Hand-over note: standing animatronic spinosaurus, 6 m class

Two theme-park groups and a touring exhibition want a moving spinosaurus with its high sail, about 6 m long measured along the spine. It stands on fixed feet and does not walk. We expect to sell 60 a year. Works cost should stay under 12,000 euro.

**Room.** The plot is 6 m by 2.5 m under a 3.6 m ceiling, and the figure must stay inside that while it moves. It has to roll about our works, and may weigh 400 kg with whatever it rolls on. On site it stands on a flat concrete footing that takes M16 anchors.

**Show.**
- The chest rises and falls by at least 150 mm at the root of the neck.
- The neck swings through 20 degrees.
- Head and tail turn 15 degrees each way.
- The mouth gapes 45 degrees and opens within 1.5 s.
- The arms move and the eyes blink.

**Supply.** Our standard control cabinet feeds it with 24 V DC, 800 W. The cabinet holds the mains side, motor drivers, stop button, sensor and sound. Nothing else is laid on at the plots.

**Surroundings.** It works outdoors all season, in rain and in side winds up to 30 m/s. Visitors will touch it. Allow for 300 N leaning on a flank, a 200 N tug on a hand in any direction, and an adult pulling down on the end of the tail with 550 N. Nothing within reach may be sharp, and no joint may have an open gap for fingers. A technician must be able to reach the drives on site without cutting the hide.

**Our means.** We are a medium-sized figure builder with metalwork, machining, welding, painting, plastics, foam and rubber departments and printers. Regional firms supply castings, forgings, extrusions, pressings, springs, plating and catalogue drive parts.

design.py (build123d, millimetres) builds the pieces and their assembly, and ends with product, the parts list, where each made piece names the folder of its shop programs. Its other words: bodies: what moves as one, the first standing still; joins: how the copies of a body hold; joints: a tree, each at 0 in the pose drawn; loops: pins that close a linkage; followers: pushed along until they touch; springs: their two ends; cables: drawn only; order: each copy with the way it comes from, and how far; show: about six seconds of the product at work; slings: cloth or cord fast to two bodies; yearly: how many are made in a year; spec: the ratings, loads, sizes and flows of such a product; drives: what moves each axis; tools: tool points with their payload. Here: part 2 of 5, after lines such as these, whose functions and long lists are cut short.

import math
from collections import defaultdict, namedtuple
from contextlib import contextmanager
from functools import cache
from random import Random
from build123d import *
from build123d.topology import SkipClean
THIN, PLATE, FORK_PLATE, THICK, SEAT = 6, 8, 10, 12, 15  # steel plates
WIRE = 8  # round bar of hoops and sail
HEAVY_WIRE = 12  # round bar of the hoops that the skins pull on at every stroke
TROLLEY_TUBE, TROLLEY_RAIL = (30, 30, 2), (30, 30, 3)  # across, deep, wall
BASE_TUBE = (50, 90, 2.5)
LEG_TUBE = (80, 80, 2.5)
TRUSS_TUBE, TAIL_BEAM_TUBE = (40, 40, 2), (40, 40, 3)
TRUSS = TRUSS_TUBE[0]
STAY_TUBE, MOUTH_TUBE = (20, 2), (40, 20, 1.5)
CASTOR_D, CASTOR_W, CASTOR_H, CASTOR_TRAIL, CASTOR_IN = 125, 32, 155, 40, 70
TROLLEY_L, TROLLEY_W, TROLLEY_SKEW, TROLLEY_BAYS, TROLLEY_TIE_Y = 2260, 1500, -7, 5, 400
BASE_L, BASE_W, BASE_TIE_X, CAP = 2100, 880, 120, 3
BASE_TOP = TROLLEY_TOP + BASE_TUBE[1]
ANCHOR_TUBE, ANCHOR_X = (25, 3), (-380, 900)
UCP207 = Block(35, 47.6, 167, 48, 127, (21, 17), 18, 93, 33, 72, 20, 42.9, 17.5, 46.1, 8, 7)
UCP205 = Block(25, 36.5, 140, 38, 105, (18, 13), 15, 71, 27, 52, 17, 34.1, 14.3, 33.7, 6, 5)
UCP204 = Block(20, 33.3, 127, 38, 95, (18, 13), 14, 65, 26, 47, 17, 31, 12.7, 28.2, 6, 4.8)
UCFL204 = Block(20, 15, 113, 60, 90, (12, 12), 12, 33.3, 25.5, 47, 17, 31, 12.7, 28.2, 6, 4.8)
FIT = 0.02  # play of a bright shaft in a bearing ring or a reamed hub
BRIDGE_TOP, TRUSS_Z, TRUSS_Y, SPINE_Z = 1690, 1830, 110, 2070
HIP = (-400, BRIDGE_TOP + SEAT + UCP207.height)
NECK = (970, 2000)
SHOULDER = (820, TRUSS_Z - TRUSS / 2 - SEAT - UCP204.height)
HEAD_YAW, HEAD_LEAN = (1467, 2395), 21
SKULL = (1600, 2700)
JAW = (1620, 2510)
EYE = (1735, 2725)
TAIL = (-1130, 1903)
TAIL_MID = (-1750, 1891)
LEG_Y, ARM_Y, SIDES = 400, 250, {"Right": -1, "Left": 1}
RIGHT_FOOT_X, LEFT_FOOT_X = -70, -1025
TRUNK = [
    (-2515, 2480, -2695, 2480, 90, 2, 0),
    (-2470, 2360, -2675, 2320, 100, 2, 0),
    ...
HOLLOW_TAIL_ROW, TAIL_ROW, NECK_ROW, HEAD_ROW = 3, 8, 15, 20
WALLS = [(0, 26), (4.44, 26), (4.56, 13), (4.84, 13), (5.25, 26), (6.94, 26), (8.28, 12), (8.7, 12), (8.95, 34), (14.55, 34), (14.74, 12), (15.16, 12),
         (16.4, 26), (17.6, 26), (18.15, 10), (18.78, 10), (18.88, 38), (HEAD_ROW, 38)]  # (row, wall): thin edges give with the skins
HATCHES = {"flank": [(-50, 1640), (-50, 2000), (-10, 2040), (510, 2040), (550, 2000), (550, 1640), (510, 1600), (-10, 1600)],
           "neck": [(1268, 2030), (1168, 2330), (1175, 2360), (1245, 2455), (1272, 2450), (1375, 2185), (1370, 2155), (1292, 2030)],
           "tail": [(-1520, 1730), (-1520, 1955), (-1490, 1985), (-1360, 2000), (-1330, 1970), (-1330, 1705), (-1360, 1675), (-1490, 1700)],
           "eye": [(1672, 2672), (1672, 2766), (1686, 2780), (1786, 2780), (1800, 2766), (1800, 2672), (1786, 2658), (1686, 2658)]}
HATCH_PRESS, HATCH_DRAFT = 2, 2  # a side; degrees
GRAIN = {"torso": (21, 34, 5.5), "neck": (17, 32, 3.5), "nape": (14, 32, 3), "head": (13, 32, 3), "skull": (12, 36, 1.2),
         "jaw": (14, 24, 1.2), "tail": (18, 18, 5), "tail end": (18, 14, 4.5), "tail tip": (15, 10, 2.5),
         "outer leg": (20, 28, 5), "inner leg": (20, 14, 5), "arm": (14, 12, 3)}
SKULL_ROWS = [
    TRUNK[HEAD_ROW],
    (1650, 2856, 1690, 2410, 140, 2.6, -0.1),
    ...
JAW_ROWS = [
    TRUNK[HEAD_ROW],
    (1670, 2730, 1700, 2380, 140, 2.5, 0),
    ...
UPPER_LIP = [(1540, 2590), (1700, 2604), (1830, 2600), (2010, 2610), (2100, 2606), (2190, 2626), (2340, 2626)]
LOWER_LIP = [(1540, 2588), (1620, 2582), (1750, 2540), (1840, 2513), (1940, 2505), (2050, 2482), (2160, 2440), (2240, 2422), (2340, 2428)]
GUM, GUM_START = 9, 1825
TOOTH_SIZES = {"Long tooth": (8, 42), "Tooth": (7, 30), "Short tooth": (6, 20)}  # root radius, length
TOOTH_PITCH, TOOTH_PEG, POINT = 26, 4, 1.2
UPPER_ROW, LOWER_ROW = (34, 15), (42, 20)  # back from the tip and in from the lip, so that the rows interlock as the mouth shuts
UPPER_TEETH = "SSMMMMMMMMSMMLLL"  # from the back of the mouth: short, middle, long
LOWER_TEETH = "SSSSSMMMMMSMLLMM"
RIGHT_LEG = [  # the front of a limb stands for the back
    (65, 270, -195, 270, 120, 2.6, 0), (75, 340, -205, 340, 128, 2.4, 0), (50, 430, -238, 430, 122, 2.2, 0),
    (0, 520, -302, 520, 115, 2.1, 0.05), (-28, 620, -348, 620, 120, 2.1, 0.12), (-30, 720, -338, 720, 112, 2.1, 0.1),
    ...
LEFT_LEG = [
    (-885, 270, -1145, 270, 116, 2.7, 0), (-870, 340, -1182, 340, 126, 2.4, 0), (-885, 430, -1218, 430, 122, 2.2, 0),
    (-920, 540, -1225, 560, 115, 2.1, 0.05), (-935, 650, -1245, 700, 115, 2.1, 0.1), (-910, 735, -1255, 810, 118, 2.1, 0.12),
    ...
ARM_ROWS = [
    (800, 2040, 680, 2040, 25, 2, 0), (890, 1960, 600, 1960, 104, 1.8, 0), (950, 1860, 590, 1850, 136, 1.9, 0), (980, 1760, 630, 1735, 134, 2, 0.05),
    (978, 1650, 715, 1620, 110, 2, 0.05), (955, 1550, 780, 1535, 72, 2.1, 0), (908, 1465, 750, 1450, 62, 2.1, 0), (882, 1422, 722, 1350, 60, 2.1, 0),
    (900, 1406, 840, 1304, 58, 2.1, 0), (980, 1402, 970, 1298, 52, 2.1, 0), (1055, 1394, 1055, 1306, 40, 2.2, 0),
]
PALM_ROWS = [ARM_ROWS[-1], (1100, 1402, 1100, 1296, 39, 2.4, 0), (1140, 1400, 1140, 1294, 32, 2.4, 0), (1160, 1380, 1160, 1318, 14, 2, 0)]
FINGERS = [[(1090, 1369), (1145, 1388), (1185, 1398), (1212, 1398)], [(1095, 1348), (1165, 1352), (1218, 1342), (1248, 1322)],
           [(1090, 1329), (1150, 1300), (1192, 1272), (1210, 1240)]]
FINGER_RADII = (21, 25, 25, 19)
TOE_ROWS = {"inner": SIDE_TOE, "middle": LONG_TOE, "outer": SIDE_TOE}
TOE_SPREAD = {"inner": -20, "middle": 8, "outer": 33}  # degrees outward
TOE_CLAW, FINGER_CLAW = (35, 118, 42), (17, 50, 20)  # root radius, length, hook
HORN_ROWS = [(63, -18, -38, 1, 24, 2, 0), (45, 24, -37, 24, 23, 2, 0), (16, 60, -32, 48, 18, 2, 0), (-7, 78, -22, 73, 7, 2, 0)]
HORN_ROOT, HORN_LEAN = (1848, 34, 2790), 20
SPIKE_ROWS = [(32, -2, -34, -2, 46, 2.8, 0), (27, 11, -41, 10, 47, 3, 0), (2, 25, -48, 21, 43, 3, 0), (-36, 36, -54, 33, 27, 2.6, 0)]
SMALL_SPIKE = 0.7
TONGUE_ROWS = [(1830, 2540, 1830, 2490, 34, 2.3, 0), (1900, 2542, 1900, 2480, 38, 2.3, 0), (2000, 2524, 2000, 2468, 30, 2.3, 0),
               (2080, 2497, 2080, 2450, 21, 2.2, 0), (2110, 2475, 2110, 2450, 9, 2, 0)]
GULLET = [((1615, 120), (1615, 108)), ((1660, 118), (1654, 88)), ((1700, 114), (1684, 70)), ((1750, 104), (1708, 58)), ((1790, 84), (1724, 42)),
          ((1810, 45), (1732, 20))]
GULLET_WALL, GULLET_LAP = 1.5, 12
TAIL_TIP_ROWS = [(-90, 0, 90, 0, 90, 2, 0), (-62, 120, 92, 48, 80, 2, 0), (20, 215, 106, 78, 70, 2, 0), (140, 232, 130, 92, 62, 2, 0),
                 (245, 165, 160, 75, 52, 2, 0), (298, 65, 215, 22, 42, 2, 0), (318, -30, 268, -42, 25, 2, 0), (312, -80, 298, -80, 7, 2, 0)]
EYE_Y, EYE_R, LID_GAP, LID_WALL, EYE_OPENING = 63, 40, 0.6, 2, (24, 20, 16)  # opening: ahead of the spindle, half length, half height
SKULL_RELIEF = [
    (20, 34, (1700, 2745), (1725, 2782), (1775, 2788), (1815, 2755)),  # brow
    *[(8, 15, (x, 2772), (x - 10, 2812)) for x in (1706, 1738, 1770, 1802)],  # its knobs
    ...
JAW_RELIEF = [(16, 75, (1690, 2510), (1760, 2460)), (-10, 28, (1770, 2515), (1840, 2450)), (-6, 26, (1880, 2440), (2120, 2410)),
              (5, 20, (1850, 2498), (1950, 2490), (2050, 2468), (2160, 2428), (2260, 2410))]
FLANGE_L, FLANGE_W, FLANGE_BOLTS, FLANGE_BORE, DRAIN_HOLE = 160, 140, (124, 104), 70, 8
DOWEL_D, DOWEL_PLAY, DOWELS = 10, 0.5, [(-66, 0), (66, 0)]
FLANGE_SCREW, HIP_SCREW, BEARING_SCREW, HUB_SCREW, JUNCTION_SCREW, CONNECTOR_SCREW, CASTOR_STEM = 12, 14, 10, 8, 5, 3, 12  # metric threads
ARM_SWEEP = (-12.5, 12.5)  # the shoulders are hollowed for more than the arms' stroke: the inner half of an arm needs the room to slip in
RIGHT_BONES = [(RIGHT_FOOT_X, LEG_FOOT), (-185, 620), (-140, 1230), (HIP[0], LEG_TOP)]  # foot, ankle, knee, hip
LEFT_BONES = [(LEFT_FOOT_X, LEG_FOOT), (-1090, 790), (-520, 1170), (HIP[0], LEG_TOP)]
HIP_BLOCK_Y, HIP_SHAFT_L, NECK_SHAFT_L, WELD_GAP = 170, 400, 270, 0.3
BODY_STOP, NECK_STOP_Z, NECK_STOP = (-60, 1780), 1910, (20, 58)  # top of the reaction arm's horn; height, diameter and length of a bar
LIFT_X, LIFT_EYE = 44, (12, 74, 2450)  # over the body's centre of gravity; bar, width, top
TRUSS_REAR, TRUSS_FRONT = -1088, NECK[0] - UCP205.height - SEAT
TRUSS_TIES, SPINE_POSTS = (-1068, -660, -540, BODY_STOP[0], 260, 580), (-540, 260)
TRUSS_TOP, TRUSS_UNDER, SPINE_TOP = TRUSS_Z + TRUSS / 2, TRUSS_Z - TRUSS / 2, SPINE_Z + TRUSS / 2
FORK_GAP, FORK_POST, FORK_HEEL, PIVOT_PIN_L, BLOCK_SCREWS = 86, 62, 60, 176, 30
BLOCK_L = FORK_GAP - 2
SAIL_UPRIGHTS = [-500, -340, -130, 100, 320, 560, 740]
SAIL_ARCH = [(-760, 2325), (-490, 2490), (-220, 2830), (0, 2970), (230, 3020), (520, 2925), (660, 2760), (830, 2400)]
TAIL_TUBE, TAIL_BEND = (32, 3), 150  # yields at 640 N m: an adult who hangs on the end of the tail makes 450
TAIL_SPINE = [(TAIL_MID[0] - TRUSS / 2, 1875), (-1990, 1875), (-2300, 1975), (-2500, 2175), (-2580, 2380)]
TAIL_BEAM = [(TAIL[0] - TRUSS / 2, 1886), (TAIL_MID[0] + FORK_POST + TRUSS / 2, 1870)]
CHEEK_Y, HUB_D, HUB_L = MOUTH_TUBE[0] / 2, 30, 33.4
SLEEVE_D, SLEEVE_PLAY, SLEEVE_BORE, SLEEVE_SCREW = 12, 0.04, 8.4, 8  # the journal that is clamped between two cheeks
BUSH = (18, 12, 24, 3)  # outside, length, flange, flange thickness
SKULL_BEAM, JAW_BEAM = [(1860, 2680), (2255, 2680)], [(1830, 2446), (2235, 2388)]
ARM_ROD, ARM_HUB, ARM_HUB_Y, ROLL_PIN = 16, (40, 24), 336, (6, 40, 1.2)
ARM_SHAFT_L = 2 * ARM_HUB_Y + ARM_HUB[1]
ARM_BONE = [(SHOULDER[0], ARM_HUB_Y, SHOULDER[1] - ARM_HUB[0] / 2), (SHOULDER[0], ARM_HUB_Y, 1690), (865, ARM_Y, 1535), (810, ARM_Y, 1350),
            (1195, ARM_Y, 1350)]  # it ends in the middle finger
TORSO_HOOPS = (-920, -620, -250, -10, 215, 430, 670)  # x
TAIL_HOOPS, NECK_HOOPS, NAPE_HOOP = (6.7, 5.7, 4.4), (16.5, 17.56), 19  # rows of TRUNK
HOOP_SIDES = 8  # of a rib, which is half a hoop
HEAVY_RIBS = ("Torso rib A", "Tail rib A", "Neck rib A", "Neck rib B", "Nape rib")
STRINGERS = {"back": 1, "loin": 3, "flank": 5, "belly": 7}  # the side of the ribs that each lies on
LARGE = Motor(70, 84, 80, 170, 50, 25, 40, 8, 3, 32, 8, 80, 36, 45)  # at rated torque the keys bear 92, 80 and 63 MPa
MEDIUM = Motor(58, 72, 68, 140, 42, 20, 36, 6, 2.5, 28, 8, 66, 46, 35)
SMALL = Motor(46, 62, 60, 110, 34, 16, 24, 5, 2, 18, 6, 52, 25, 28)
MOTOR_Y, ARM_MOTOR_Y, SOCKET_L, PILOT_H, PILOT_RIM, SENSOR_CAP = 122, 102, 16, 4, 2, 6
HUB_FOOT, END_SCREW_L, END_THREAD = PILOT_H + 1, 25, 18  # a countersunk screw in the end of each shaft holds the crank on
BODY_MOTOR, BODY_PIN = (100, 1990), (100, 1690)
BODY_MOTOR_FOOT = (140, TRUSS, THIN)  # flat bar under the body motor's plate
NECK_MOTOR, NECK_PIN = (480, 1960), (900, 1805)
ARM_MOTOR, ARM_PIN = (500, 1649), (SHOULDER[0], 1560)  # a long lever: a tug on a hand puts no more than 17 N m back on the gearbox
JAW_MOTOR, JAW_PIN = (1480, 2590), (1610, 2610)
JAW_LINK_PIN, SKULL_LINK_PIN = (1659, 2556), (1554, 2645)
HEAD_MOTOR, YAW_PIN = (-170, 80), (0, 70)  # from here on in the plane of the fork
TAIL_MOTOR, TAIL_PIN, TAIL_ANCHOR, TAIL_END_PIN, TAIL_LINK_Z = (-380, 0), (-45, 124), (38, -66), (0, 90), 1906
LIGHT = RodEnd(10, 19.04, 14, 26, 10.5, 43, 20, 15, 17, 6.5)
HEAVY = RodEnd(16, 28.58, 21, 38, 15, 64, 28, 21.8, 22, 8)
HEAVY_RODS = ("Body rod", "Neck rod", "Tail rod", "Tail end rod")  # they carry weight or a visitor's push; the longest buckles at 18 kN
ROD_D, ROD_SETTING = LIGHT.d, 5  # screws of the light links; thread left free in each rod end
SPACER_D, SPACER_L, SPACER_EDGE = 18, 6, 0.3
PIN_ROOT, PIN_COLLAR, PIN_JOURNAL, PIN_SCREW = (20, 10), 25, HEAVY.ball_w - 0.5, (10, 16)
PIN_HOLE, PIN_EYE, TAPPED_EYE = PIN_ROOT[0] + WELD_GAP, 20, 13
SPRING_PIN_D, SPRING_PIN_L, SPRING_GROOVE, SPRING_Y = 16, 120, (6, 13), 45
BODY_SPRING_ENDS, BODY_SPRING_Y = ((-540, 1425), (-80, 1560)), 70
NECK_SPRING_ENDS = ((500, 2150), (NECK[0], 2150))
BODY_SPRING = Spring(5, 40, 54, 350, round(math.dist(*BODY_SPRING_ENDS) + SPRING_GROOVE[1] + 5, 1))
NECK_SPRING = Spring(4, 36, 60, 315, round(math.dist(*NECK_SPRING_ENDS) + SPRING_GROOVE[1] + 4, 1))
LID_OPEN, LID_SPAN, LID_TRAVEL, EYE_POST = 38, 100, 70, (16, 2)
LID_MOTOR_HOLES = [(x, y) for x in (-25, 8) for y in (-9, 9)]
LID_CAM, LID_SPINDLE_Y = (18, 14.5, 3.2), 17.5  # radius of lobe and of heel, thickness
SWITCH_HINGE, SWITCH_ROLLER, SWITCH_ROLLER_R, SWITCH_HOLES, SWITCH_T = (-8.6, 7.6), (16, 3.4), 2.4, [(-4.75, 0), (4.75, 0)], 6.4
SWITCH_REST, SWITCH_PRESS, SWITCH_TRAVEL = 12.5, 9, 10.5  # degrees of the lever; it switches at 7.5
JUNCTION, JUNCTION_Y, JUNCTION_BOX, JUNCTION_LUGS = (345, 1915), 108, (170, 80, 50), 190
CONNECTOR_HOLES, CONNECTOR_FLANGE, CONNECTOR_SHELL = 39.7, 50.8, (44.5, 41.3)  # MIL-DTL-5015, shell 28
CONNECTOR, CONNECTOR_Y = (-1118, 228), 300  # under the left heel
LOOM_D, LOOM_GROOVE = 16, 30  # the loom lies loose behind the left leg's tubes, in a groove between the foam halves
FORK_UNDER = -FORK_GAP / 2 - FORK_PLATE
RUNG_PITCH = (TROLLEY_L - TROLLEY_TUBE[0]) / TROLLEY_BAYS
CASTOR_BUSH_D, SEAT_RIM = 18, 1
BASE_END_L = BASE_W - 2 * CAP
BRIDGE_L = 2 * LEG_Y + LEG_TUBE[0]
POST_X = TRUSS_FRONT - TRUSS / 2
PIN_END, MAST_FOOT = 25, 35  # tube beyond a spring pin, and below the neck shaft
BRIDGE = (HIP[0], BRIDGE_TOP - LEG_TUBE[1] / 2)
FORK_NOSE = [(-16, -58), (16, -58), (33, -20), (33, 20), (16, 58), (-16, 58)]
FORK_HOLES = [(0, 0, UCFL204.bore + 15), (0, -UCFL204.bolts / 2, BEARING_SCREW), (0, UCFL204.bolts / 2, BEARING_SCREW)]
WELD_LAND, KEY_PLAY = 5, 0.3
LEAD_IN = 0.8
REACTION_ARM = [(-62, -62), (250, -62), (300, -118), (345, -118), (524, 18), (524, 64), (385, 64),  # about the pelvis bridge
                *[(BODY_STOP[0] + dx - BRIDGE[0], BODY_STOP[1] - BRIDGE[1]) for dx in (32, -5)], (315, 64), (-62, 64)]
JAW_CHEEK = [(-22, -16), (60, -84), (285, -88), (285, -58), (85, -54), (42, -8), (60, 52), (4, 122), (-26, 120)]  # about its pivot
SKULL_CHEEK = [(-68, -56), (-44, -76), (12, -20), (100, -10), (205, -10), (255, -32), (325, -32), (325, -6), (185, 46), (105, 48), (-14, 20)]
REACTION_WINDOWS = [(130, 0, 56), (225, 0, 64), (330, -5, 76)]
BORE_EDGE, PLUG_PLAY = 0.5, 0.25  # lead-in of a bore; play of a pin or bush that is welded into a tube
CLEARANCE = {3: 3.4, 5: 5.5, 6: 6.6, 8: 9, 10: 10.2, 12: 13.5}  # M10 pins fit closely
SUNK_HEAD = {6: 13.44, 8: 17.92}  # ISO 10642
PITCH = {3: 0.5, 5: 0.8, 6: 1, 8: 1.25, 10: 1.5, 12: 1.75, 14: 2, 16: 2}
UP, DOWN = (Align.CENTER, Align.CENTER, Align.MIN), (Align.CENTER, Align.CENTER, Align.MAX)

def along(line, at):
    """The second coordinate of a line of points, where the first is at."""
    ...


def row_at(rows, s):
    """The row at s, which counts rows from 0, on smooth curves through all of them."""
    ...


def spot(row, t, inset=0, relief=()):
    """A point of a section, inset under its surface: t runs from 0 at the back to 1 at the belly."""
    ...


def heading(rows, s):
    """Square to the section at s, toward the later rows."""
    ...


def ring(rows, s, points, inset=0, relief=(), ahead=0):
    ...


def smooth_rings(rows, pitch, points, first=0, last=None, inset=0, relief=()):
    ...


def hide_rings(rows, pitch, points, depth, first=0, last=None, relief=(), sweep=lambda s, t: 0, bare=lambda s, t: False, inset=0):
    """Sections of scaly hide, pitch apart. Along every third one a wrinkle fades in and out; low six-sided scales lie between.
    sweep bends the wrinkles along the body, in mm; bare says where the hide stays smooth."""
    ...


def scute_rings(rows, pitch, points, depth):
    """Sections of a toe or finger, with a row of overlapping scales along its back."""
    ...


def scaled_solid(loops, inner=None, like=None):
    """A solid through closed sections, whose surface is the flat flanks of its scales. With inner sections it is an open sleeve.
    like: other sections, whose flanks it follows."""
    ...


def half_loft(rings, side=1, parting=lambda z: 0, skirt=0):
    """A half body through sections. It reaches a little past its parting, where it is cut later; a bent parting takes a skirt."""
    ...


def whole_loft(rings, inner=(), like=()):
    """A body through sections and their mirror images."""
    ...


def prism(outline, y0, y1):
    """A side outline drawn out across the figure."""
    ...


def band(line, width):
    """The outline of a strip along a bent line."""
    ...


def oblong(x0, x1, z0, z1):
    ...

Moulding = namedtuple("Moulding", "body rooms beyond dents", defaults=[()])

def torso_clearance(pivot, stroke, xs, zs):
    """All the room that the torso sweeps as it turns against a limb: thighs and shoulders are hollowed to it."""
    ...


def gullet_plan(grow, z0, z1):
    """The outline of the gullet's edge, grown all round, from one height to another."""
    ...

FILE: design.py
@cache
def arm_moulding(side):
    """side 1 is the outer half of an arm, -1 the inner one."""
    body, dents = half_loft(hide_rings(ARM_ROWS, *GRAIN["arm"]), side, lambda z: ARM_Y), []
    bone = [(x, z) for x, _, z in ARM_BONE]
    rooms = [prism(band(bone[1:], ARM_ROD + 22), ARM_Y - side * 100, ARM_Y + side * (ARM_ROD / 2 - 0.5))]
    chest = torso_clearance(SHOULDER, ARM_SWEEP, range(560, 1040, 25), range(2070, 1430, -25))
    if side > 0:
        rooms += [chest, prism(band([SHOULDER, bone[1], (842, 1612)], ARM_ROD + 14), ARM_Y - 90, ARM_HUB_Y + ARM_ROD / 2 + 1),
                  prism(band(bone[1:3], ARM_ROD + 10), ARM_Y - 80, ARM_Y + 50),
                  Solid.make_cylinder(ARM_HUB[0] / 2 + 4, 152 + ARM_HUB[1] / 2, Plane((SHOULDER[0], ARM_HUB_Y - 150, SHOULDER[1]), z_dir=(0, 1, 0)))]
    else:
        dents += [prism(oblong(500, 1100, SHOULDER[1] - 130, 2100), 0, 500), chest]
    return Moulding(body, rooms, prism(oblong(400, 1400, 1100, 2200), ARM_Y, ARM_Y - side * 400), dents)


@cache
def shell(moulding, *which):
    body, rooms, beyond, dents = moulding(*which)
    with BuildPart() as part, SkipClean():
        add(body, clean=False)
        add([beyond, *rooms, *dents], clean=False, mode=Mode.SUBTRACT)
    return part.part


def window(name, grow=0):
    """The way through a shell for a hatch; it widens outward."""
    outline, taper = HATCHES[name], math.tan(math.radians(HATCH_DRAFT))
    rims = {y: band([outline[-1], *outline, outline[0]], 2 * (grow + (y - 200) * taper))[1:len(outline) + 1] for y in (40, 450)}
    return scaled_solid([[Vector(x, y, z) for x, z in rim] for y, rim in rims.items()]).clean()


def windowed_shell(moulding, name):
    blank = shell(moulding)
    with BuildPart() as part, SkipClean():
        add(blank, clean=False)
        add(window(name), clean=False, mode=Mode.SUBTRACT)
    return part.part


def hatch(moulding, name):
    body, rooms, _, dents = moulding()
    with BuildPart() as part, SkipClean():
        add(body, clean=False)
        add(window(name, HATCH_PRESS), clean=False, mode=Mode.INTERSECT)
        add([*rooms, *dents], clean=False, mode=Mode.SUBTRACT)
    return part.part


def mirrored(shape):
    return shape.mirror(Plane.XZ)


def toe_place(leg, toe):
    side = -1 if leg == "Right" else 1
    return Pos(RIGHT_FOOT_X if side < 0 else LEFT_FOOT_X, side * LEG_Y, BASE_TOP) * Rot(0, 0, side * TOE_SPREAD[toe])


@cache
def toe_moulding(leg, toe):
    """A toe's body, flat where it meets its neighbours, and the foot that it sits on."""
    side, names = -1 if leg == "Right" else 1, list(TOE_SPREAD)
    body = whole_loft(scute_rings(TOE_ROWS[toe], 38, 10, 12))
    for other in names:
        if abs(names.index(other) - names.index(toe)) == 1:
            turn = side * (TOE_SPREAD[other] - TOE_SPREAD[toe]) / 2
            body -= prism(oblong(-200, 600, -100, 500), 0, math.copysign(200, turn)).rotate(Axis.Z, turn)
    foot = whole_loft(smooth_rings(RIGHT_LEG if side < 0 else LEFT_LEG, 40, 14, last=5))
    return body, toe_place(leg, toe).inverse() * Pos(0, side * LEG_Y, 0) * foot


def toe(leg, which):
    body, foot = toe_moulding(leg, which)
    with BuildPart() as part:
        add(body)
        add(foot, mode=Mode.SUBTRACT)
    return part.solids().sort_by(SortBy.VOLUME)[-1]


def round_rows(line, radii):
    """Round sections along a bent line."""
    sides = band(line, 2)
    rows = []
    for (x, z), edge, r in zip(line, sides, radii):
        up = (Vector(*edge) - Vector(x, z)).normalized() * r
        rows.append((x + up.X, z + up.Y, x - up.X, z - up.Y, r, 2, 0))
    return rows


def end_place(rows):
    """On the last section: z points out of it and x toward its belly."""
    back, belly = spot(rows[-1], 0), spot(rows[-1], 1)
    return Plane((back + belly) / 2, x_dir=belly - back, z_dir=heading(rows, len(rows) - 1)).location


def lofted(*bodies):
    with BuildPart() as part:
        for rings in bodies:
            add(whole_loft(rings))
    return part.part


def hand_socket():
    x, _, z = ARM_BONE[-1]
    return Solid.make_cone(ARM_ROD / 2 - 1, ARM_ROD / 2 + 1, 200, Plane((x + 2, 0, z), z_dir=(-1, 0, 0)))


@cache
def hand_body():
    return lofted(smooth_rings(PALM_ROWS, 14, 8), *(scute_rings(round_rows(line, FINGER_RADII), 22, 6, 5) for line in FINGERS))


@cache
def make_hand():
    body, socket = hand_body(), hand_socket()
    with BuildPart() as part:
        add(body)
        add(socket, mode=Mode.SUBTRACT)  # for the arm bone
    return part.part


@cache
def make_tail_tip():
    return lofted(hide_rings(TAIL_TIP_ROWS, *GRAIN["tail tip"]))


@cache
def make_crest_spike():
    return lofted(smooth_rings(SPIKE_ROWS, 22, 6))


@cache
def make_small_crest_spike():
    return lofted([[p * SMALL_SPIKE for p in points] for points in smooth_rings(SPIKE_ROWS, 22, 6)])


def horn_place(side):
    x, y, z = HORN_ROOT
    return Pos(x, side * y, z) * Rot(-side * HORN_LEAN, 0, 0)


def make_horn():
    return lofted(smooth_rings(HORN_ROWS, 12, 10))


def talon(radius, length, hook, slim):
    """A pointed horn that stands on z = 0 and hooks toward +x."""
    with BuildPart() as part:
        for f in (0, 0.2, 0.4, 0.6, 0.8, 0.92, 1):
            with BuildSketch(Plane.XY.offset(length * f)):
                with Locations((hook * f * f, 0)):
                    r = radius - (radius - POINT) * f ** 1.6
                    Ellipse(r, r * slim)
        loft(ruled=True)
    return part.part


@cache
def make_toe_claw():
    return talon(*TOE_CLAW, 0.85)


@cache
def make_finger_claw():
    return talon(*FINGER_CLAW, 0.85)


@cache
def tooth(size):
    radius, length = TOOTH_SIZES[size]
    crown = talon(radius, length, length / 12, 0.9)
    with BuildPart() as part:
        add(crown)
        Cone(TOOTH_PEG - 0.2, TOOTH_PEG - 0.1, GUM - 3, align=(Align.CENTER, Align.CENTER, Align.MAX))  # root
    return part.part


def lip_width(upper, x):
    """Half the width of the mouth at its upper or lower lip."""
    rows, lip, relief = (SKULL_ROWS, UPPER_LIP, SKULL_RELIEF) if upper else (JAW_ROWS, LOWER_LIP, JAW_RELIEF)
    s = along([(row[0], k) for k, row in enumerate(rows)], x)
    return round(along([(-p.Z, p.Y) for p in ring(rows, s, 60, 0, relief)], -along(lip, x)))


@cache
def tooth_places(upper):
    """Size and place of each tooth of one jaw. Each stands on a level seat in the gum."""
    lip, way, tip = (UPPER_LIP, -1, SKULL_ROWS[-1][0]) if upper else (LOWER_LIP, 1, JAW_ROWS[-1][0])
    sizes = dict(zip("LMS", TOOTH_SIZES))
    letters, (back, inset) = (UPPER_TEETH, UPPER_ROW) if upper else (LOWER_TEETH, LOWER_ROW)
    spots = [(sizes[letter], x := tip - back - TOOTH_PITCH * k, lip_width(upper, x) - inset)
             for k, letter in enumerate(letters[::-1])] + [("Tooth", tip - 16, 13)]
    return [(size, Plane((x, side * y, round(along(lip, x)) + way * (GUM - 2)), x_dir=(-1, 0, 0), z_dir=(0, 0, way)).location)
            for size, x, y in spots for side in (-1, 1)]


@cache
def lining(upper):
    """The red lining of one jaw, with sockets for the teeth."""
    lip, way, tip = (UPPER_LIP, -1, SKULL_ROWS[-1][0]) if upper else (LOWER_LIP, 1, JAW_ROWS[-1][0])
    edge = [(x, lip_width(upper, x) - 3) for x in [*range(GUM_START, tip - 40, 30), tip - 22, tip - 10, tip - 3]]
    sheet = prism([*lip, *[(x, z + way * GUM) for x, z in lip[::-1]]], -150, 150)
    with BuildPart() as part:
        with BuildSketch(Plane.XY.offset(2300)):
            with BuildLine():
                Spline(*edge)
                Spline(*[(x, -y) for x, y in edge])
                for x, y in (edge[0], edge[-1]):
                    Line((x, y), (x, -y))
            make_face()
        extrude(amount=400)
        add(sheet, mode=Mode.INTERSECT)
        for size, (radius, _) in TOOTH_SIZES.items():
            with Locations(*[at for name, at in tooth_places(upper) if name == size]):
                Cylinder(radius + 0.2, GUM, align=(Align.CENTER, Align.CENTER, Align.MIN), mode=Mode.SUBTRACT)
                Cylinder(TOOTH_PEG, 3 * GUM, mode=Mode.SUBTRACT)
    return part.part


def below(line, lift=0):
    return prism([*[(x, z + lift) for x, z in line], (line[-1][0], 2200), (line[0][0], 2200)], -200, 200)


def make_tongue():
    body, floor = whole_loft(smooth_rings(TONGUE_ROWS, 20, 8)), below(LOWER_LIP, GUM)
    with BuildPart() as tongue:
        add(body)
        add(floor, mode=Mode.SUBTRACT)
    return tongue.part


def gape(inset=0):
    """The room between the lips."""
    return prism([(x, along(lip, x) + way * inset) for lip, way in ((LOWER_LIP, 1), (UPPER_LIP, -1))
                  for x in [GULLET[0][0][0], *(x for x, _ in lip[1:])][::way]], -200, 200)


def gullet_fold():
    return [Vector(*fold, (along(LOWER_LIP, x) + along(UPPER_LIP, x)) / 2) for (x, _), fold in GULLET]


def throat(inset=0):
    """All that lies behind the web: it narrows from each lip to the fold. inset is measured level."""
    columns = []
    for (edge, _), fold in zip(GULLET, gullet_fold()):
        shift = (Vector(fold.X, fold.Y) - Vector(*edge)).normalized() * inset
        low, high = ([Vector(*edge, z) for z in heights] for heights in ((2450, along(LOWER_LIP, edge[0]) - 1), (along(UPPER_LIP, edge[0]) + 1, 2700)))
        columns.append([p + shift for p in (*low, fold, *high)])
    columns.insert(0, [p - Vector(40, 0, 0) for p in columns[0]])
    return scaled_solid([[*half, *(Vector(p.X, -p.Y, p.Z) for p in half[::-1])] for half in zip(*columns)])


def make_gullet():
    """The red web that shuts the back and the corners of the mouth. It is glued to both lips, and unfolds as they part."""
    blank, mouth, inside = gullet_plan(GULLET_LAP, 2460, 2690), gape(), throat(2 * GULLET_WALL)
    outside = gape(GULLET_WALL) - throat()
    with BuildPart() as gullet:
        add(blank)
        add(mouth, mode=Mode.INTERSECT)
        add([inside, outside], mode=Mode.SUBTRACT)
    return gullet.part


# ================================================================ Tubes and bars
# A sawn piece lies along x. Its ends lean by the bevels; a hole is (middle of its mouth, direction, diameter, depth).
Sawn = namedtuple("Sawn", "section length bevels holes", defaults=[(0, 0), ()])
# A bent piece runs through points, with a radius at each corner.
Bent = namedtuple("Bent", "points radii d wall", defaults=[WIRE, 0])
SAWN, BENT, RODS, STANDS = {}, {}, {}, {}


def slope(a, b):
    return math.degrees(math.atan2(b[1] - a[1], b[0] - a[0]))


def side_place(point, y=0, turn=0):
    """For a plate drawn in side view: its thickness runs from y toward the right of the figure."""
    return Pos(point[0], y, point[1]) * Rot(90, 0, 0) * Rot(0, 0, turn)


def member(name, section, a, b, faces=None, holes=()):
    """A tube from a to b in side view; faces are the slopes of the normals of its two cuts."""
    lie = slope(a, b)
    SAWN[name] = Sawn(section, math.dist(a, b), tuple(lie - face for face in faces or (lie, lie)), holes)
    STANDS[name] = Pos(a[0], 0, a[1]) * Rot(0, -lie, 0)


def cross_hole(x, d):
    return (x, -TRUSS / 2, 0), (0, 1, 0), d, TRUSS


@cache
def sawn(name):
    section, length, bevels, holes = SAWN[name]
    with BuildPart() as part:
        with BuildSketch(Plane.YZ.offset(-100)):
            if len(section) == 3:
                across, deep, wall = section
                RectangleRounded(across, deep, 2 * wall)
                RectangleRounded(across - 2 * wall, deep - 2 * wall, wall, mode=Mode.SUBTRACT)
            else:
                Circle(section[0] / 2)
                if section[1]:
                    Circle(section[0] / 2 - section[1], mode=Mode.SUBTRACT)
        extrude(amount=length + 200)
        for x, bevel, keep in zip((0, length), bevels, (Keep.TOP, Keep.BOTTOM)):
            split(bisect_by=Plane((x, 0, 0), z_dir=(1, 0, -math.tan(math.radians(bevel)))), keep=keep)
        for mouth, way, d, depth in holes:
            with Locations(Plane(mouth, z_dir=way)):
                Cylinder(d / 2, depth, align=UP, mode=Mode.SUBTRACT)
    return part.part


@cache
def bent(name):
    points, radii, d, wall = BENT[name]
    points = [Vector(p) for p in points]
    with BuildPart() as part:
        with BuildLine() as path:
            start = points[0]
            for before, corner, after, radius in zip(points, points[1:], points[2:], radii):
                into, out = (corner - before).normalized(), (after - corner).normalized()
                setback = radius * math.tan(math.radians(into.get_angle(out)) / 2)
                Line(start, corner - into * setback)
                TangentArc(corner - into * setback, start := corner + out * setback, tangent=into)
            Line(start, points[-1])
        with BuildSketch(Plane(points[0], z_dir=points[1] - points[0])):
            Circle(d / 2)
            if wall:
                Circle(d / 2 - wall, mode=Mode.SUBTRACT)
        sweep(path=path.wire())
    return part.part


def in_side_view(line):
    return [(x - line[0][0], 0, z - line[0][1]) for x, z in line]


HEAD_FORK = Pos(HEAD_YAW[0], 0, HEAD_YAW[1]) * Rot(0, -HEAD_LEAN, 0)  # x of a fork points to the link that it carries
TAIL_FORK = Pos(TAIL[0], 0, TAIL[1]) * Rot(0, 0, 180)
MID_FORK = Pos(TAIL_MID[0], 0, TAIL_MID[1]) * Rot(0, 0, 180)


def point(at, x=0, y=0, z=0):
    return (at * Pos(x, y, z)).position


def on_head_fork(x, z):
    p = point(HEAD_FORK, x, 0, z)
    return p.X, p.Z


# Trolley and base
SAWN["Trolley rail"] = Sawn(TROLLEY_RAIL, TROLLEY_L, holes=[((x, 0, TROLLEY_TUBE[1] / 2), (0, 0, -1), CASTOR_BUSH_D + PLUG_PLAY, TROLLEY_TUBE[1])
                                                            for x in (CASTOR_IN, TROLLEY_L - CASTOR_IN)])
SAWN["Trolley rung"] = Sawn(TROLLEY_TUBE, TROLLEY_W - 2 * TROLLEY_TUBE[0])
SAWN["Trolley tie"] = Sawn(TROLLEY_TUBE, RUNG_PITCH - TROLLEY_TUBE[0])
SAWN["Base rail"] = Sawn(BASE_TUBE, BASE_L - 2 * BASE_TUBE[0], holes=[
    ((x + BASE_L / 2 - BASE_TUBE[0], 0, BASE_TUBE[1] / 2), (0, 0, -1), ANCHOR_TUBE[0], BASE_TUBE[1]) for x in ANCHOR_X])
SAWN["Anchor sleeve"] = Sawn(ANCHOR_TUBE, BASE_TUBE[1])
SAWN["Base tie"] = Sawn(BASE_TUBE, BASE_W - 2 * BASE_TUBE[0])
SAWN["Base front"] = Sawn(BASE_TUBE, BASE_END_L)
SAWN["Base rear"] = Sawn(BASE_TUBE, BASE_END_L, holes=[((BASE_END_L / 2 + LEG_Y, 0, -BASE_TUBE[1] / 2), (0, 0, 1), DRAIN_HOLE, 15)])

# Legs and pelvis
for leg, bones in (("Right", RIGHT_BONES), ("Left", LEFT_BONES)):
    lies = [slope(a, b) for a, b in zip(bones, bones[1:])]
    mitres = [90, (lies[0] + lies[1]) / 2, (lies[1] + lies[2]) / 2, 90]
    for k, bone in enumerate(("foot", "shin", "thigh")):
        member(f"{leg} {bone} tube", LEG_TUBE, bones[k], bones[k + 1], mitres[k:k + 2])
SAWN["Pelvis bridge"] = Sawn(LEG_TUBE, BRIDGE_L)

# Torso truss, neck and tail
NECK_BEAM = [(NECK[0] + TRUSS / 2, NECK[1] + 20), on_head_fork(-FORK_POST - TRUSS / 2, FORK_UNDER - FORK_HEEL + 26)]
member("Longeron", TRUSS_TUBE, (TRUSS_REAR, TRUSS_Z), (TRUSS_FRONT, TRUSS_Z))
SAWN["Truss tie"] = Sawn(TRUSS_TUBE, 2 * TRUSS_Y - TRUSS)
member("Spine post", TRUSS_TUBE, (0, TRUSS_TOP), (0, SPINE_Z - TRUSS / 2))
member("Chest post", TRUSS_TUBE, (POST_X, TRUSS_TOP), (POST_X, SPINE_TOP))
member("Spine", TRUSS_TUBE, (SPINE_POSTS[0] - TRUSS / 2, SPINE_Z), (POST_X - TRUSS / 2, SPINE_Z))
member("Spine brace", TRUSS_TUBE, (SPINE_POSTS[0] + TRUSS / 2, 2010), (SPINE_POSTS[1] - TRUSS / 2, 1880), (0, 0))
member("Spring hanger", TRUSS_TUBE, (BODY_SPRING_ENDS[0][0], BODY_SPRING_ENDS[0][1] - PIN_END), (BODY_SPRING_ENDS[0][0], TRUSS_UNDER),
       holes=[cross_hole(PIN_END, SPRING_PIN_D + PLUG_PLAY)])
member("Spring post", TRUSS_TUBE, (NECK_SPRING_ENDS[0][0], NECK_SPRING_ENDS[0][1] + PIN_END), (NECK_SPRING_ENDS[0][0], SPINE_TOP),
       holes=[cross_hole(PIN_END, SPRING_PIN_D + PLUG_PLAY)])
member("Neck mast", TRUSS_TUBE, (NECK[0], NECK[1] - MAST_FOOT), (NECK[0], NECK_SPRING_ENDS[1][1] + PIN_END),
       holes=[cross_hole(MAST_FOOT, UCP205.bore), cross_hole(NECK_SPRING_ENDS[1][1] - NECK[1] + MAST_FOOT, SPRING_PIN_D + PLUG_PLAY)])
member("Neck beam", TRUSS_TUBE, *NECK_BEAM, (0, HEAD_LEAN))
member("Tail beam", TAIL_BEAM_TUBE, *TAIL_BEAM[::-1], (0, 0))
SAWN["Neck stop"] = Sawn((NECK_STOP[0], 0), NECK_STOP[1])
SAWN["Fork post"] = Sawn(TRUSS_TUBE, FORK_GAP)
SAWN["Fork heel"] = Sawn(TRUSS_TUBE, FORK_HEEL)
SAWN["Eye post"] = Sawn(EYE_POST, EYE_Y + 20 - CHEEK_Y)
BENT["Tail spine"] = Bent(in_side_view(TAIL_SPINE), [TAIL_BEND] * 3, *TAIL_TUBE)
BENT["Lifting eye"] = Bent([(end * LIFT_EYE[1] / 2, 0, up * (LIFT_EYE[2] - SPINE_TOP)) for end, up in ((-1, 0), (-1, 1), (1, 1), (1, 0))],
                           [2 * LIFT_EYE[0]] * 2, LIFT_EYE[0])
BENT["Sail arch"] = Bent(in_side_view(SAIL_ARCH), [150] * 6)
for letter, x in zip("ABCDEFG", SAIL_UPRIGHTS):
    member(f"Sail rod {letter}", (WIRE, 0), (x, SPINE_TOP), (x, round(along(SAIL_ARCH, x)) + 6))
member("Skull beam", MOUTH_TUBE, *SKULL_BEAM)
member("Jaw beam", MOUTH_TUBE, *JAW_BEAM)
for name, side in (("Right arm bone", -1), ("Left arm bone", 1)):
    BENT[name] = Bent([(x - SHOULDER[0], side * (y - ARM_HUB_Y), z - SHOULDER[1]) for x, y, z in ARM_BONE], [2 * ARM_ROD] * 3, ARM_ROD)


# Hoops: two ribs each, bent in even steps to the room inside the foam
@cache
def hoop(s):
    """Place of the hoop at row s (x toward the back, y across) and how far the outside of each of its sides lies from its middle."""
    room = ring(TRUNK, s, 60, along(WALLS, s))
    back = (room[0] - room[-1]).normalized()
    plane = Plane((room[0] + room[-1]) / 2, x_dir=back, z_dir=back.cross(Vector(0, 1, 0)))
    flat = [plane.to_local_coords(p) for p in room]
    return plane.location, [round(max(p.dot(side_normal(k)) for p in flat)) for k in range(HOOP_SIDES + 1)]


def side_normal(k):
    return Vector(1, 0, 0).rotate(Axis.Z, 180 * k / HOOP_SIDES)


def rib(s, d):
    reach, turn = [outside - d / 2 for outside in hoop(s)[1]], math.pi / HOOP_SIDES
    corners = [side_normal(k) * a + side_normal(k + HOOP_SIDES / 2) * ((b - a * math.cos(turn)) / math.sin(turn))
               for k, (a, b) in enumerate(zip(reach, reach[1:]))]
    sides = [2 * corners[0].Y, *((b - a).length for a, b in zip(corners, corners[1:])), 2 * corners[-1].Y]
    radii = [max((min(a, b) / 2 - d) / math.tan(turn / 2) // 10 * 10, 20) for a, b in zip(sides, sides[1:])]
    return Bent([Vector(reach[0], 0), *corners, Vector(-reach[-1], 0)], radii, d)


HOOPS = {f"Torso rib {letter}": along([(row_at(TRUNK, k / 20)[0], k / 20) for k in range(20 * TAIL_ROW, 20 * NECK_ROW)], x)
         for letter, x in zip("ABCDEFG", TORSO_HOOPS)}
HOOPS |= {f"{limb} rib {letter}": s for limb, rows in (("Tail", TAIL_HOOPS), ("Neck", NECK_HOOPS))
          for letter, s in zip("ABC", rows)} | {"Nape rib": NAPE_HOOP}
BENT |= {name: rib(s, HEAVY_WIRE if name in HEAVY_RIBS else WIRE) for name, s in HOOPS.items()}


def stay(rib_name, line, lift, side=1):
    """The cross tube that carries a hoop: it lies behind (1) or ahead of (-1) the hoop, lift above a line of the frame."""
    at, beside = hoop(HOOPS[rib_name])[0], side * (BENT[rib_name].d + STAY_TUBE[0]) / 2
    shift = Vector(0, 0, lift / math.cos(math.radians(slope(*line))))
    a, b = (point(at.inverse(), *(Vector(x, 0, z) + shift)) for x, z in line)
    height = along([(a.Z, a.X), (b.Z, b.X)], beside)
    half = math.floor(along([(p.X, p.Y) for p in BENT[rib_name].points[-2:0:-1]], height)) + 2
    name = rib_name.replace("rib", "stay")
    SAWN[name], STANDS[name] = Sawn(STAY_TUBE, 2 * half), at * Pos(height, -half, beside) * Rot(0, 0, 90)


def stringer(k, side):
    """A bar along the torso that lies against the inside of side k of every hoop."""
    sides = [[point(hoop(HOOPS[name])[0], *p) for p in BENT[name].points[k:k + 2]] for name in TORSO_RIBS]
    line, radius = [(a + b) / 2 for a, b in sides], 2.5 * WIRE
    runs = [(b - a).normalized() for a, b in zip(line, line[1:])]
    for n, ((a, b), u, v) in enumerate(zip(sides, runs[:1] + runs, runs + runs[-1:])):
        line[n] += (b - a).cross(u + v).normalized() * ((BENT[TORSO_RIBS[n]].d + WIRE) / 2 - FIT) + (u - v) * (u - v).length * radius / 8
    line[0], line[-1] = line[0] - runs[0] * 2 * WIRE, line[-1] + runs[-1] * 2 * WIRE
    return Bent([(p.X, side * p.Y, p.Z - TRUSS_Z) for p in line], [radius] * (len(line) - 2))


TORSO_RIBS = [name for name in HOOPS if name.startswith("Torso")]
BENT |= {f"{hand} {name} stringer": stringer(k, side) for hand, side in SIDES.items() for name, k in STRINGERS.items()}
stay("Torso rib A", [(0, TRUSS_TOP), (1, TRUSS_TOP)], FORK_PLATE + STAY_TUBE[0] / 2)
for letter in "CEG":
    stay(f"Torso rib {letter}", [(0, TRUSS_UNDER), (1, TRUSS_UNDER)], -STAY_TUBE[0] / 2)
for letter in "AB":
    stay(f"Tail rib {letter}", TAIL_BEAM[::-1], -(TRUSS + STAY_TUBE[0]) / 2)
stay("Neck rib A", NECK_BEAM, -(TRUSS + STAY_TUBE[0]) / 2)
stay("Tail rib C", TAIL_SPINE[1::-1], -(TAIL_TUBE[0] + STAY_TUBE[0]) / 2)
stay("Neck rib B", [on_head_fork(x, -FORK_GAP / 2) for x in (0, 100)], STAY_TUBE[0] / 2, -1)  # clear of the head's crank
stay("Nape rib", [(0, 2470), (1, 2470)], 0)


# ================================================================ Plates
def less_origin(points, origin):
    return [(x - origin[0], z - origin[1]) for x, z in points]


def plate(outline, thickness, radius, holes=(), square=()):
    """A flat piece with rounded corners, but for those in square, where it is welded on. A hole is (x, y, diameter)."""
    with BuildPart() as part:
        with BuildSketch() as flat:
            with BuildLine():
                Polyline(*outline, close=True)
            make_face()
            fillet([v for v in flat.vertices() if all(math.dist((v.X, v.Y), outline[k]) > 0.1 for k in square)], radius)
            for x, y, d in holes:
                with Locations((x, y)):
                    Circle(d / 2, mode=Mode.SUBTRACT)
        extrude(amount=thickness, dir=(0, 0, 1))
    return part.part


def centred(length, width):
    return oblong(-length / 2, length / 2, -width / 2, width / 2)


def motor_holes(motor, at=Location()):
    bolts = [point(at, x, y) for x, y in centred(motor.holes, motor.holes)]
    return [(at.position.X, at.position.Y, motor.hub + 2 * PILOT_RIM + WELD_GAP), *((p.X, p.Y, CLEARANCE[motor.screw]) for p in bolts)]


@cache
def flange(hole, dowel):
    return plate(centred(FLANGE_L, FLANGE_W), THICK, 20,
                 [(0, 0, FLANGE_BORE), *((*p, hole) for p in centred(*FLANGE_BOLTS)), *((*p, dowel) for p in DOWELS)])


def make_tapped_flange():
    return flange(FLANGE_SCREW, DOWEL_D - FIT)


def make_flange():
    return flange(CLEARANCE[FLANGE_SCREW], DOWEL_D + DOWEL_PLAY)


def make_base_cap():
    return plate(centred(*BASE_TUBE[:2]), CAP, 2 * BASE_TUBE[2])


def make_connector_pad():
    """Stands off the rear of the base. The loom comes with its connector wired on, and slips in by the slot."""
    half = CONNECTOR_FLANGE / 2 + 4
    blank = plate(oblong(-half, -BASE_L / 2 - CONNECTOR[0], -half, half), THIN, 5,
                  [(0, 0, CONNECTOR_SHELL[1] + 0.7), *((x, y, CONNECTOR_SCREW) for x, y in centred(CONNECTOR_HOLES, CONNECTOR_HOLES))], (1, 2))
    with BuildPart() as pad:
        add(blank)
        Box(half, LOOM_D + 2, THIN, align=(Align.MAX, Align.CENTER, Align.MIN), mode=Mode.SUBTRACT)
    return pad.part


def seat(block, thread):
    with BuildPart() as part:
        Box(block.length + 2 * SEAT_RIM, block.width + 2 * SEAT_RIM, SEAT, align=UP)
        with GridLocations(block.bolts, 0, 2, 1):
            Hole(thread / 2)
    return part.part


def make_hip_seat():
    return seat(UCP207, HIP_SCREW)


def make_neck_seat():
    return seat(UCP205, BEARING_SCREW)


def make_arm_seat():
    return seat(UCP204, BEARING_SCREW)


def make_hip_plate():
    top = TRUSS_TOP - 8 - HIP[1]
    return plate([(-30, -34), (30, -34), (70, top - 36), (70, top), (-70, top), (-70, top - 36)], THICK, 12, [(0, 0, UCP207.bore + WELD_GAP)])


def make_reaction_arm():
    """Stands fast on the pelvis bridge: the body's rod and springs push and pull on it, and its horn is the body's stop."""
    pin, spring = less_origin([BODY_PIN, BODY_SPRING_ENDS[1]], BRIDGE)
    blank = plate(REACTION_ARM, THICK, 15,
                  [(*pin, PIN_HOLE), (*spring, SPRING_PIN_D + WELD_GAP), *REACTION_WINDOWS])
    with BuildPart() as arm:
        add(blank)
        with BuildSketch():
            RectangleRounded(LEG_TUBE[0] + WELD_GAP, LEG_TUBE[1] + WELD_GAP, 2 * LEG_TUBE[2])
        extrude(amount=THICK, mode=Mode.SUBTRACT)
    return arm.part


def motor_stand(motor, height):
    half = motor.holes / 2 + 16
    return plate(oblong(-half, half, -height, half), PLATE, 12, motor_holes(motor), (0, 1))


def make_body_motor_foot():
    """Welded along both corners of the longeron: it leads the overhung load of the crank into the tube's side walls."""
    with BuildPart() as foot:
        Box(*BODY_MOTOR_FOOT, align=UP)
    return foot.part


def make_body_motor_plate():
    return motor_stand(LARGE, BODY_MOTOR[1] - TRUSS_TOP - BODY_MOTOR_FOOT[2])


def make_neck_motor_plate():
    return motor_stand(MEDIUM, NECK_MOTOR[1] - TRUSS_TOP)

def make_arm_motor_plate():
    return motor_stand(SMALL, TRUSS_UNDER - ARM_MOTOR[1])


def make_junction_plate():
    half, foot = JUNCTION_LUGS / 2 + 12, TRUSS_TOP - JUNCTION[1]
    return plate([(-40, foot), (40, foot), (half, -15), (half, 15), (-half, 15), (-half, -15)], THIN, 8,
                 [(side * JUNCTION_LUGS / 2, 0, JUNCTION_SCREW) for side in (-1, 1)], (0, 1))


HEAD_MOTOR_AT, TAIL_MOTOR_AT = Pos(*HEAD_MOTOR) * Rot(0, 0, -16), Pos(*TAIL_MOTOR) * Rot(0, 0, 180)


def make_fork_plate():
    return plate([*FORK_NOSE, (-FORK_POST - 28, 27), (-FORK_POST - 28, -27)], FORK_PLATE, 8, FORK_HOLES)


def make_head_motor_plate():
    return plate([*FORK_NOSE, (-90, 58), (-118, 110), (-200, 134), (-224, 50), (-FORK_POST - 40, -27)], FORK_PLATE, 8,
                 FORK_HOLES + motor_holes(SMALL, HEAD_MOTOR_AT))


def make_tail_motor_plate():
    end = TAIL[0] - TRUSS_TIES[1] - 10
    return plate([*FORK_NOSE, (end, 48), (end, -48)], FORK_PLATE, 8, FORK_HOLES + motor_holes(MEDIUM, TAIL_MOTOR_AT))


def lever(bore, boss, length, heavy):
    """From a boss on a shaft to an eye at -x, which takes a rod pin if it is heavy, or else a screw."""
    eye, hole = (PIN_EYE, PIN_HOLE) if heavy else (TAPPED_EYE, ROD_D)
    with BuildPart() as part:
        with BuildSketch():
            Circle(boss)
            lean = math.asin((boss - eye) / length)
            flank = [(-boss * math.sin(lean), boss * math.cos(lean)), (-length - eye * math.sin(lean), eye * math.cos(lean))]
            Polygon(*flank, *[(x, -y) for x, y in flank[::-1]], align=None)
            with Locations((-length, 0)):
                Circle(eye)
                Circle(hole / 2, mode=Mode.SUBTRACT)
            Circle(bore / 2, mode=Mode.SUBTRACT)
        extrude(amount=THICK)
    return part.part


def make_neck_lever():
    return lever(UCP205.bore + WELD_GAP, 28, math.dist(NECK, NECK_PIN), True)


def make_arm_lever():
    return lever(UCP204.bore + WELD_GAP, 22, math.dist(SHOULDER, ARM_PIN), False)


def side_lever(pin, eye=PIN_EYE, hole=PIN_HOLE):
    x, y = pin
    return plate([(-19, TRUSS / 2), (19, TRUSS / 2), (x + eye + 2, y + eye), (x - eye - 12, y + eye)], THICK, 10, [(x, y, hole)], (0, 1))


def make_yaw_lever():
    return side_lever(YAW_PIN, TAPPED_EYE, ROD_D)


def make_tail_lever():
    return side_lever(TAIL_PIN)


def make_tail_end_lever():
    return side_lever(TAIL_END_PIN)


def make_tail_anchor():
    x, y = TAIL_ANCHOR
    nose = [(x + PIN_EYE, y + PIN_EYE), (x + PIN_EYE, y - PIN_EYE)]
    return plate([(-79, -TRUSS / 2), (-46, -TRUSS / 2), (-26, y + PIN_EYE), *nose, (-45, y - PIN_EYE), (-79, -50)], THICK, 8, [(x, y, PIN_HOLE)], (0, 1))


def crank(motor):
    """Welded over the end of its hub. The rod sweeps across its face, so the end screw is sunk."""
    blank = lever(CLEARANCE[motor.screw], motor.hub / 2 + WELD_LAND, motor.throw, motor is not SMALL)
    with BuildPart() as part:
        add(blank)
        with Locations((0, 0, THICK)):
            CounterSinkHole(CLEARANCE[motor.screw] / 2, SUNK_HEAD[motor.screw] / 2, counter_sink_angle=90)
    return part.part


def crank_hub(motor):
    length = motor.shaft_l - HUB_FOOT
    blank = reamed(round_piece(motor.hub, length), motor.shaft, (0, 1), (length, -1))
    with BuildPart() as hub:
        add(blank)
        Box(motor.shaft / 2 + motor.key_h + KEY_PLAY, motor.key, length, align=(Align.MIN, Align.CENTER, Align.MIN),
            mode=Mode.SUBTRACT)  # keyway to DIN 6885
    return hub.part


def make_large_crank():
    return crank(LARGE)


def make_large_crank_hub():
    return crank_hub(LARGE)


def make_medium_crank():
    return crank(MEDIUM)


def make_medium_crank_hub():
    return crank_hub(MEDIUM)


def make_small_crank():
    return crank(SMALL)


def make_small_crank_hub():
    return crank_hub(SMALL)


def make_head_plate():
    """Carries the jaw's motor and the pivots of skull and jaw."""
    outline = [on_head_fork(TRUSS / 2, 35), on_head_fork(TRUSS / 2, -30), (1560, 2425), (1648, 2492),
               (1650, 2595), (1626, 2722), (1582, 2728), (1530, 2655), (1422, 2616), (1454, 2532), on_head_fork(44, 100), on_head_fork(44, 35)]
    bar = STANDS["Nape stay"].position
    motor, skull, bar, window = less_origin([JAW_MOTOR, SKULL, (bar.X, bar.Z), (1585, 2595)], JAW)
    return plate(less_origin(outline, JAW), PLATE, 8, [(0, 0, HUB_D + WELD_GAP), (*skull, HUB_D + WELD_GAP), (*bar, STAY_TUBE[0] + WELD_GAP), (*window, 70),
                                                       *motor_holes(SMALL, Pos(*motor) * Rot(0, 0, HEAD_LEAN))], (0, 1))


def make_jaw_cheek():
    return plate(JAW_CHEEK, THIN, 10, [(0, 0, SLEEVE_BORE), *((*p, CLEARANCE[ROD_D]) for p in less_origin([JAW_PIN, JAW_LINK_PIN], JAW))])


def switch_lever(pressed):
    return Pos(*SWITCH_HINGE, SWITCH_T / 2) * Rot(0, 0, SWITCH_REST - pressed)


def switch_place(side):
    """Of the limit switch behind (1) or ahead of (-1) the lids' cam, with x toward the tail and y up."""
    roller = point(switch_lever(SWITCH_PRESS), *SWITCH_ROLLER)
    return Pos(0, 0, SWITCH_T / 2) * Rot(0, 90 + 90 * side, 0) * Rot(0, 0, -90) * Pos(-roller - Vector(0, LID_CAM[0] + SWITCH_ROLLER_R + FIT))


def make_skull_cheek():
    pin, eye = less_origin([SKULL_LINK_PIN, EYE], SKULL)
    switches = [point(switch_place(side), *p) for side in (-1, 1) for p in SWITCH_HOLES]  # wide holes, to set each switch 0.7 either way
    blank = plate(SKULL_CHEEK, THIN, 10, [(0, 0, SLEEVE_BORE), (*pin, CLEARANCE[ROD_D]), (*eye, EYE_POST[0] + 0.2),
                                          *((eye[0] - x, eye[1] + y, CLEARANCE[3]) for x, y, *_ in [*LID_MOTOR_HOLES, *switches])])
    with BuildPart() as cheek:
        add(blank)
        with Locations(eye):
            Box(7, EYE_R, THIN, align=(Align.CENTER, Align.MIN, Align.MIN), mode=Mode.SUBTRACT)  # way in for the lid motor's shaft
    return cheek.part


def make_lid_motor_pad():
    return plate(oblong(-33, 16, -16, 16), THIN, 4, [(0, 0, 13), *((x, y, CLEARANCE[3]) for x, y in LID_MOTOR_HOLES)])


# ================================================================ Turned and drilled pieces
def round_piece(d, length, bore=0, edge=LEAD_IN):
    with BuildPart() as part:
        Cylinder(d / 2, length, align=UP)
        chamfer(part.edges().filter_by(GeomType.CIRCLE), edge)
        if bore:
            Cylinder(bore / 2, length, align=UP, mode=Mode.SUBTRACT)
    return part.part


def reamed(blank, bore, *mouths):
    """A bore along z, with a lead-in at each mouth (its height, and 1 if the metal lies above it)."""
    with BuildPart() as part:
        add(blank)
        Hole(bore / 2)
        with Locations(*[Plane((0, 0, z), z_dir=(0, 0, way)) for z, way in mouths]):
            Cone(bore / 2 + BORE_EDGE, bore / 2 - BORE_EDGE, 2 * BORE_EDGE, align=UP, mode=Mode.SUBTRACT)
    return part.part


def make_hip_shaft():
    return round_piece(UCP207.bore, HIP_SHAFT_L, edge=BORE_EDGE)


def make_neck_shaft():
    return round_piece(UCP205.bore, NECK_SHAFT_L)


def cross_drilled(blank, *heights):
    with BuildPart() as part:
        add(blank)
        with Locations(*[Plane((0, 0, z), z_dir=(1, 0, 0)) for z in heights]):
            Hole(ROLL_PIN[0] / 2)
    return part.part


def make_arm_shaft():
    return cross_drilled(round_piece(UCP204.bore, ARM_SHAFT_L, edge=BORE_EDGE), *(ARM_SHAFT_L / 2 + side * ARM_HUB_Y for side in (-1, 1)))


def make_pivot_pin():
    return round_piece(UCFL204.bore, PIVOT_PIN_L)


def make_castor_bush():
    return round_piece(CASTOR_BUSH_D, TROLLEY_TUBE[1], CASTOR_STEM)


@cache
def make_spacer():
    return round_piece(SPACER_D, SPACER_L, CLEARANCE[ROD_D], SPACER_EDGE)


def make_head_hub():
    return reamed(round_piece(HUB_D, HUB_L), BUSH[0], (0, 1), (HUB_L, -1))


def make_arm_hub():
    return cross_drilled(reamed(round_piece(*ARM_HUB), UCP204.bore + FIT, (0, 1), (ARM_HUB[1], -1)), ARM_HUB[1] / 2)


def make_spring_pin():
    blank = round_piece(SPRING_PIN_D, SPRING_PIN_L)
    with BuildPart() as pin:
        add(blank)
        with Locations(*[(0, 0, SPRING_PIN_L / 2 + side * SPRING_Y) for side in (-1, 1)]):  # grooves for the hooks
            Cylinder(SPRING_PIN_D, SPRING_GROOVE[0], mode=Mode.SUBTRACT)
            Cylinder(SPRING_GROOVE[1] / 2, SPRING_GROOVE[0])
    return pin.part


def make_pivot_sleeve():
    return round_piece(SLEEVE_D - SLEEVE_PLAY, 2 * CHEEK_Y, SLEEVE_BORE, SPACER_EDGE)


def make_pivot_block():
    with BuildPart() as block:
        Box(TRUSS, TRUSS, BLOCK_L)
        with Locations(*[Plane((0, 0, side * BLOCK_SCREWS), z_dir=(0, -1, 0)) for side in (-1, 1)]):
            Cylinder(HUB_SCREW / 2, TRUSS, align=UP, mode=Mode.SUBTRACT)
    return reamed(block.part, UCFL204.bore + FIT, (-BLOCK_L / 2, 1))


def rod_size(name):
    return HEAVY if name in HEAVY_RODS else LIGHT


def link_rod(name):
    return round_piece(rod_size(name).d, RODS[name])


@cache
def make_rod_pin():
    """Its collar stands on z = 0, the face of the lever; the root is plug-welded from behind."""
    top = SPACER_L + PIN_JOURNAL
    with BuildPart() as pin:
        Cylinder(PIN_ROOT[0] / 2, PIN_ROOT[1], align=DOWN)
        Cylinder(PIN_COLLAR / 2, SPACER_L, align=UP)
        Cylinder((HEAVY.d - FIT) / 2, top, align=UP)
        rims = pin.edges().filter_by(GeomType.CIRCLE).sort_by(Axis.Z)
        chamfer([rims[0], rims[-1]], LEAD_IN)
        with Locations((0, 0, top)):
            CounterBoreHole((PIN_SCREW[0] - PITCH[PIN_SCREW[0]]) / 2, PIN_SCREW[0] / 2, END_THREAD)  # tapped end, core hole through
    return pin.part


def coil(spring):
    with BuildPart() as part:
        Cylinder(spring.outer / 2, spring.fitted, align=UP)
        Cylinder(spring.outer / 2 - spring.wire, spring.fitted, align=UP, mode=Mode.SUBTRACT)
        eye = (SPRING_GROOVE[1] + spring.wire) / 2
        with Locations((0, 0, eye), (0, 0, spring.fitted - eye)):  # eyes of the hooks
            Cylinder(SPRING_PIN_D / 2 + FIT, spring.outer, rotation=(90, 0, 0), mode=Mode.SUBTRACT)
    return part.part


def make_body_spring():
    return coil(BODY_SPRING)


def make_neck_spring():
    return coil(NECK_SPRING)


def d_hole():
    """For the lid motor's 6 mm shaft, with its flat toward -x."""
    with BuildSketch(mode=Mode.PRIVATE) as hole:
        Circle(3.1)
        with Locations((-2.6, 0)):
            Rectangle(4, 8, align=(Align.MAX, Align.CENTER), mode=Mode.SUBTRACT)
    return hole.sketch


def make_lid_cam():
    """Its lobe wipes past the roller of one switch with the lids open, and of the other with them shut. x points forward."""
    lobe, heel, thickness = LID_CAM
    ramp, first, last, hole = math.degrees(math.acos(heel / lobe)), LID_TRAVEL - 1, 181, d_hole()
    corners = [(heel, first - ramp), (lobe, first), (2 * lobe, first), (2 * lobe, (first + last) / 2), (2 * lobe, last), (lobe, last), (heel, last + ramp), (0, 0)]
    with BuildPart() as cam:
        with BuildSketch():
            Polygon(*[Vector(r, 0).rotate(Axis.Z, angle) for r, angle in corners], align=None)
            Circle(lobe, mode=Mode.INTERSECT)
            Circle(heel)
            add(hole, mode=Mode.SUBTRACT)
        extrude(amount=thickness)
    return cam.part
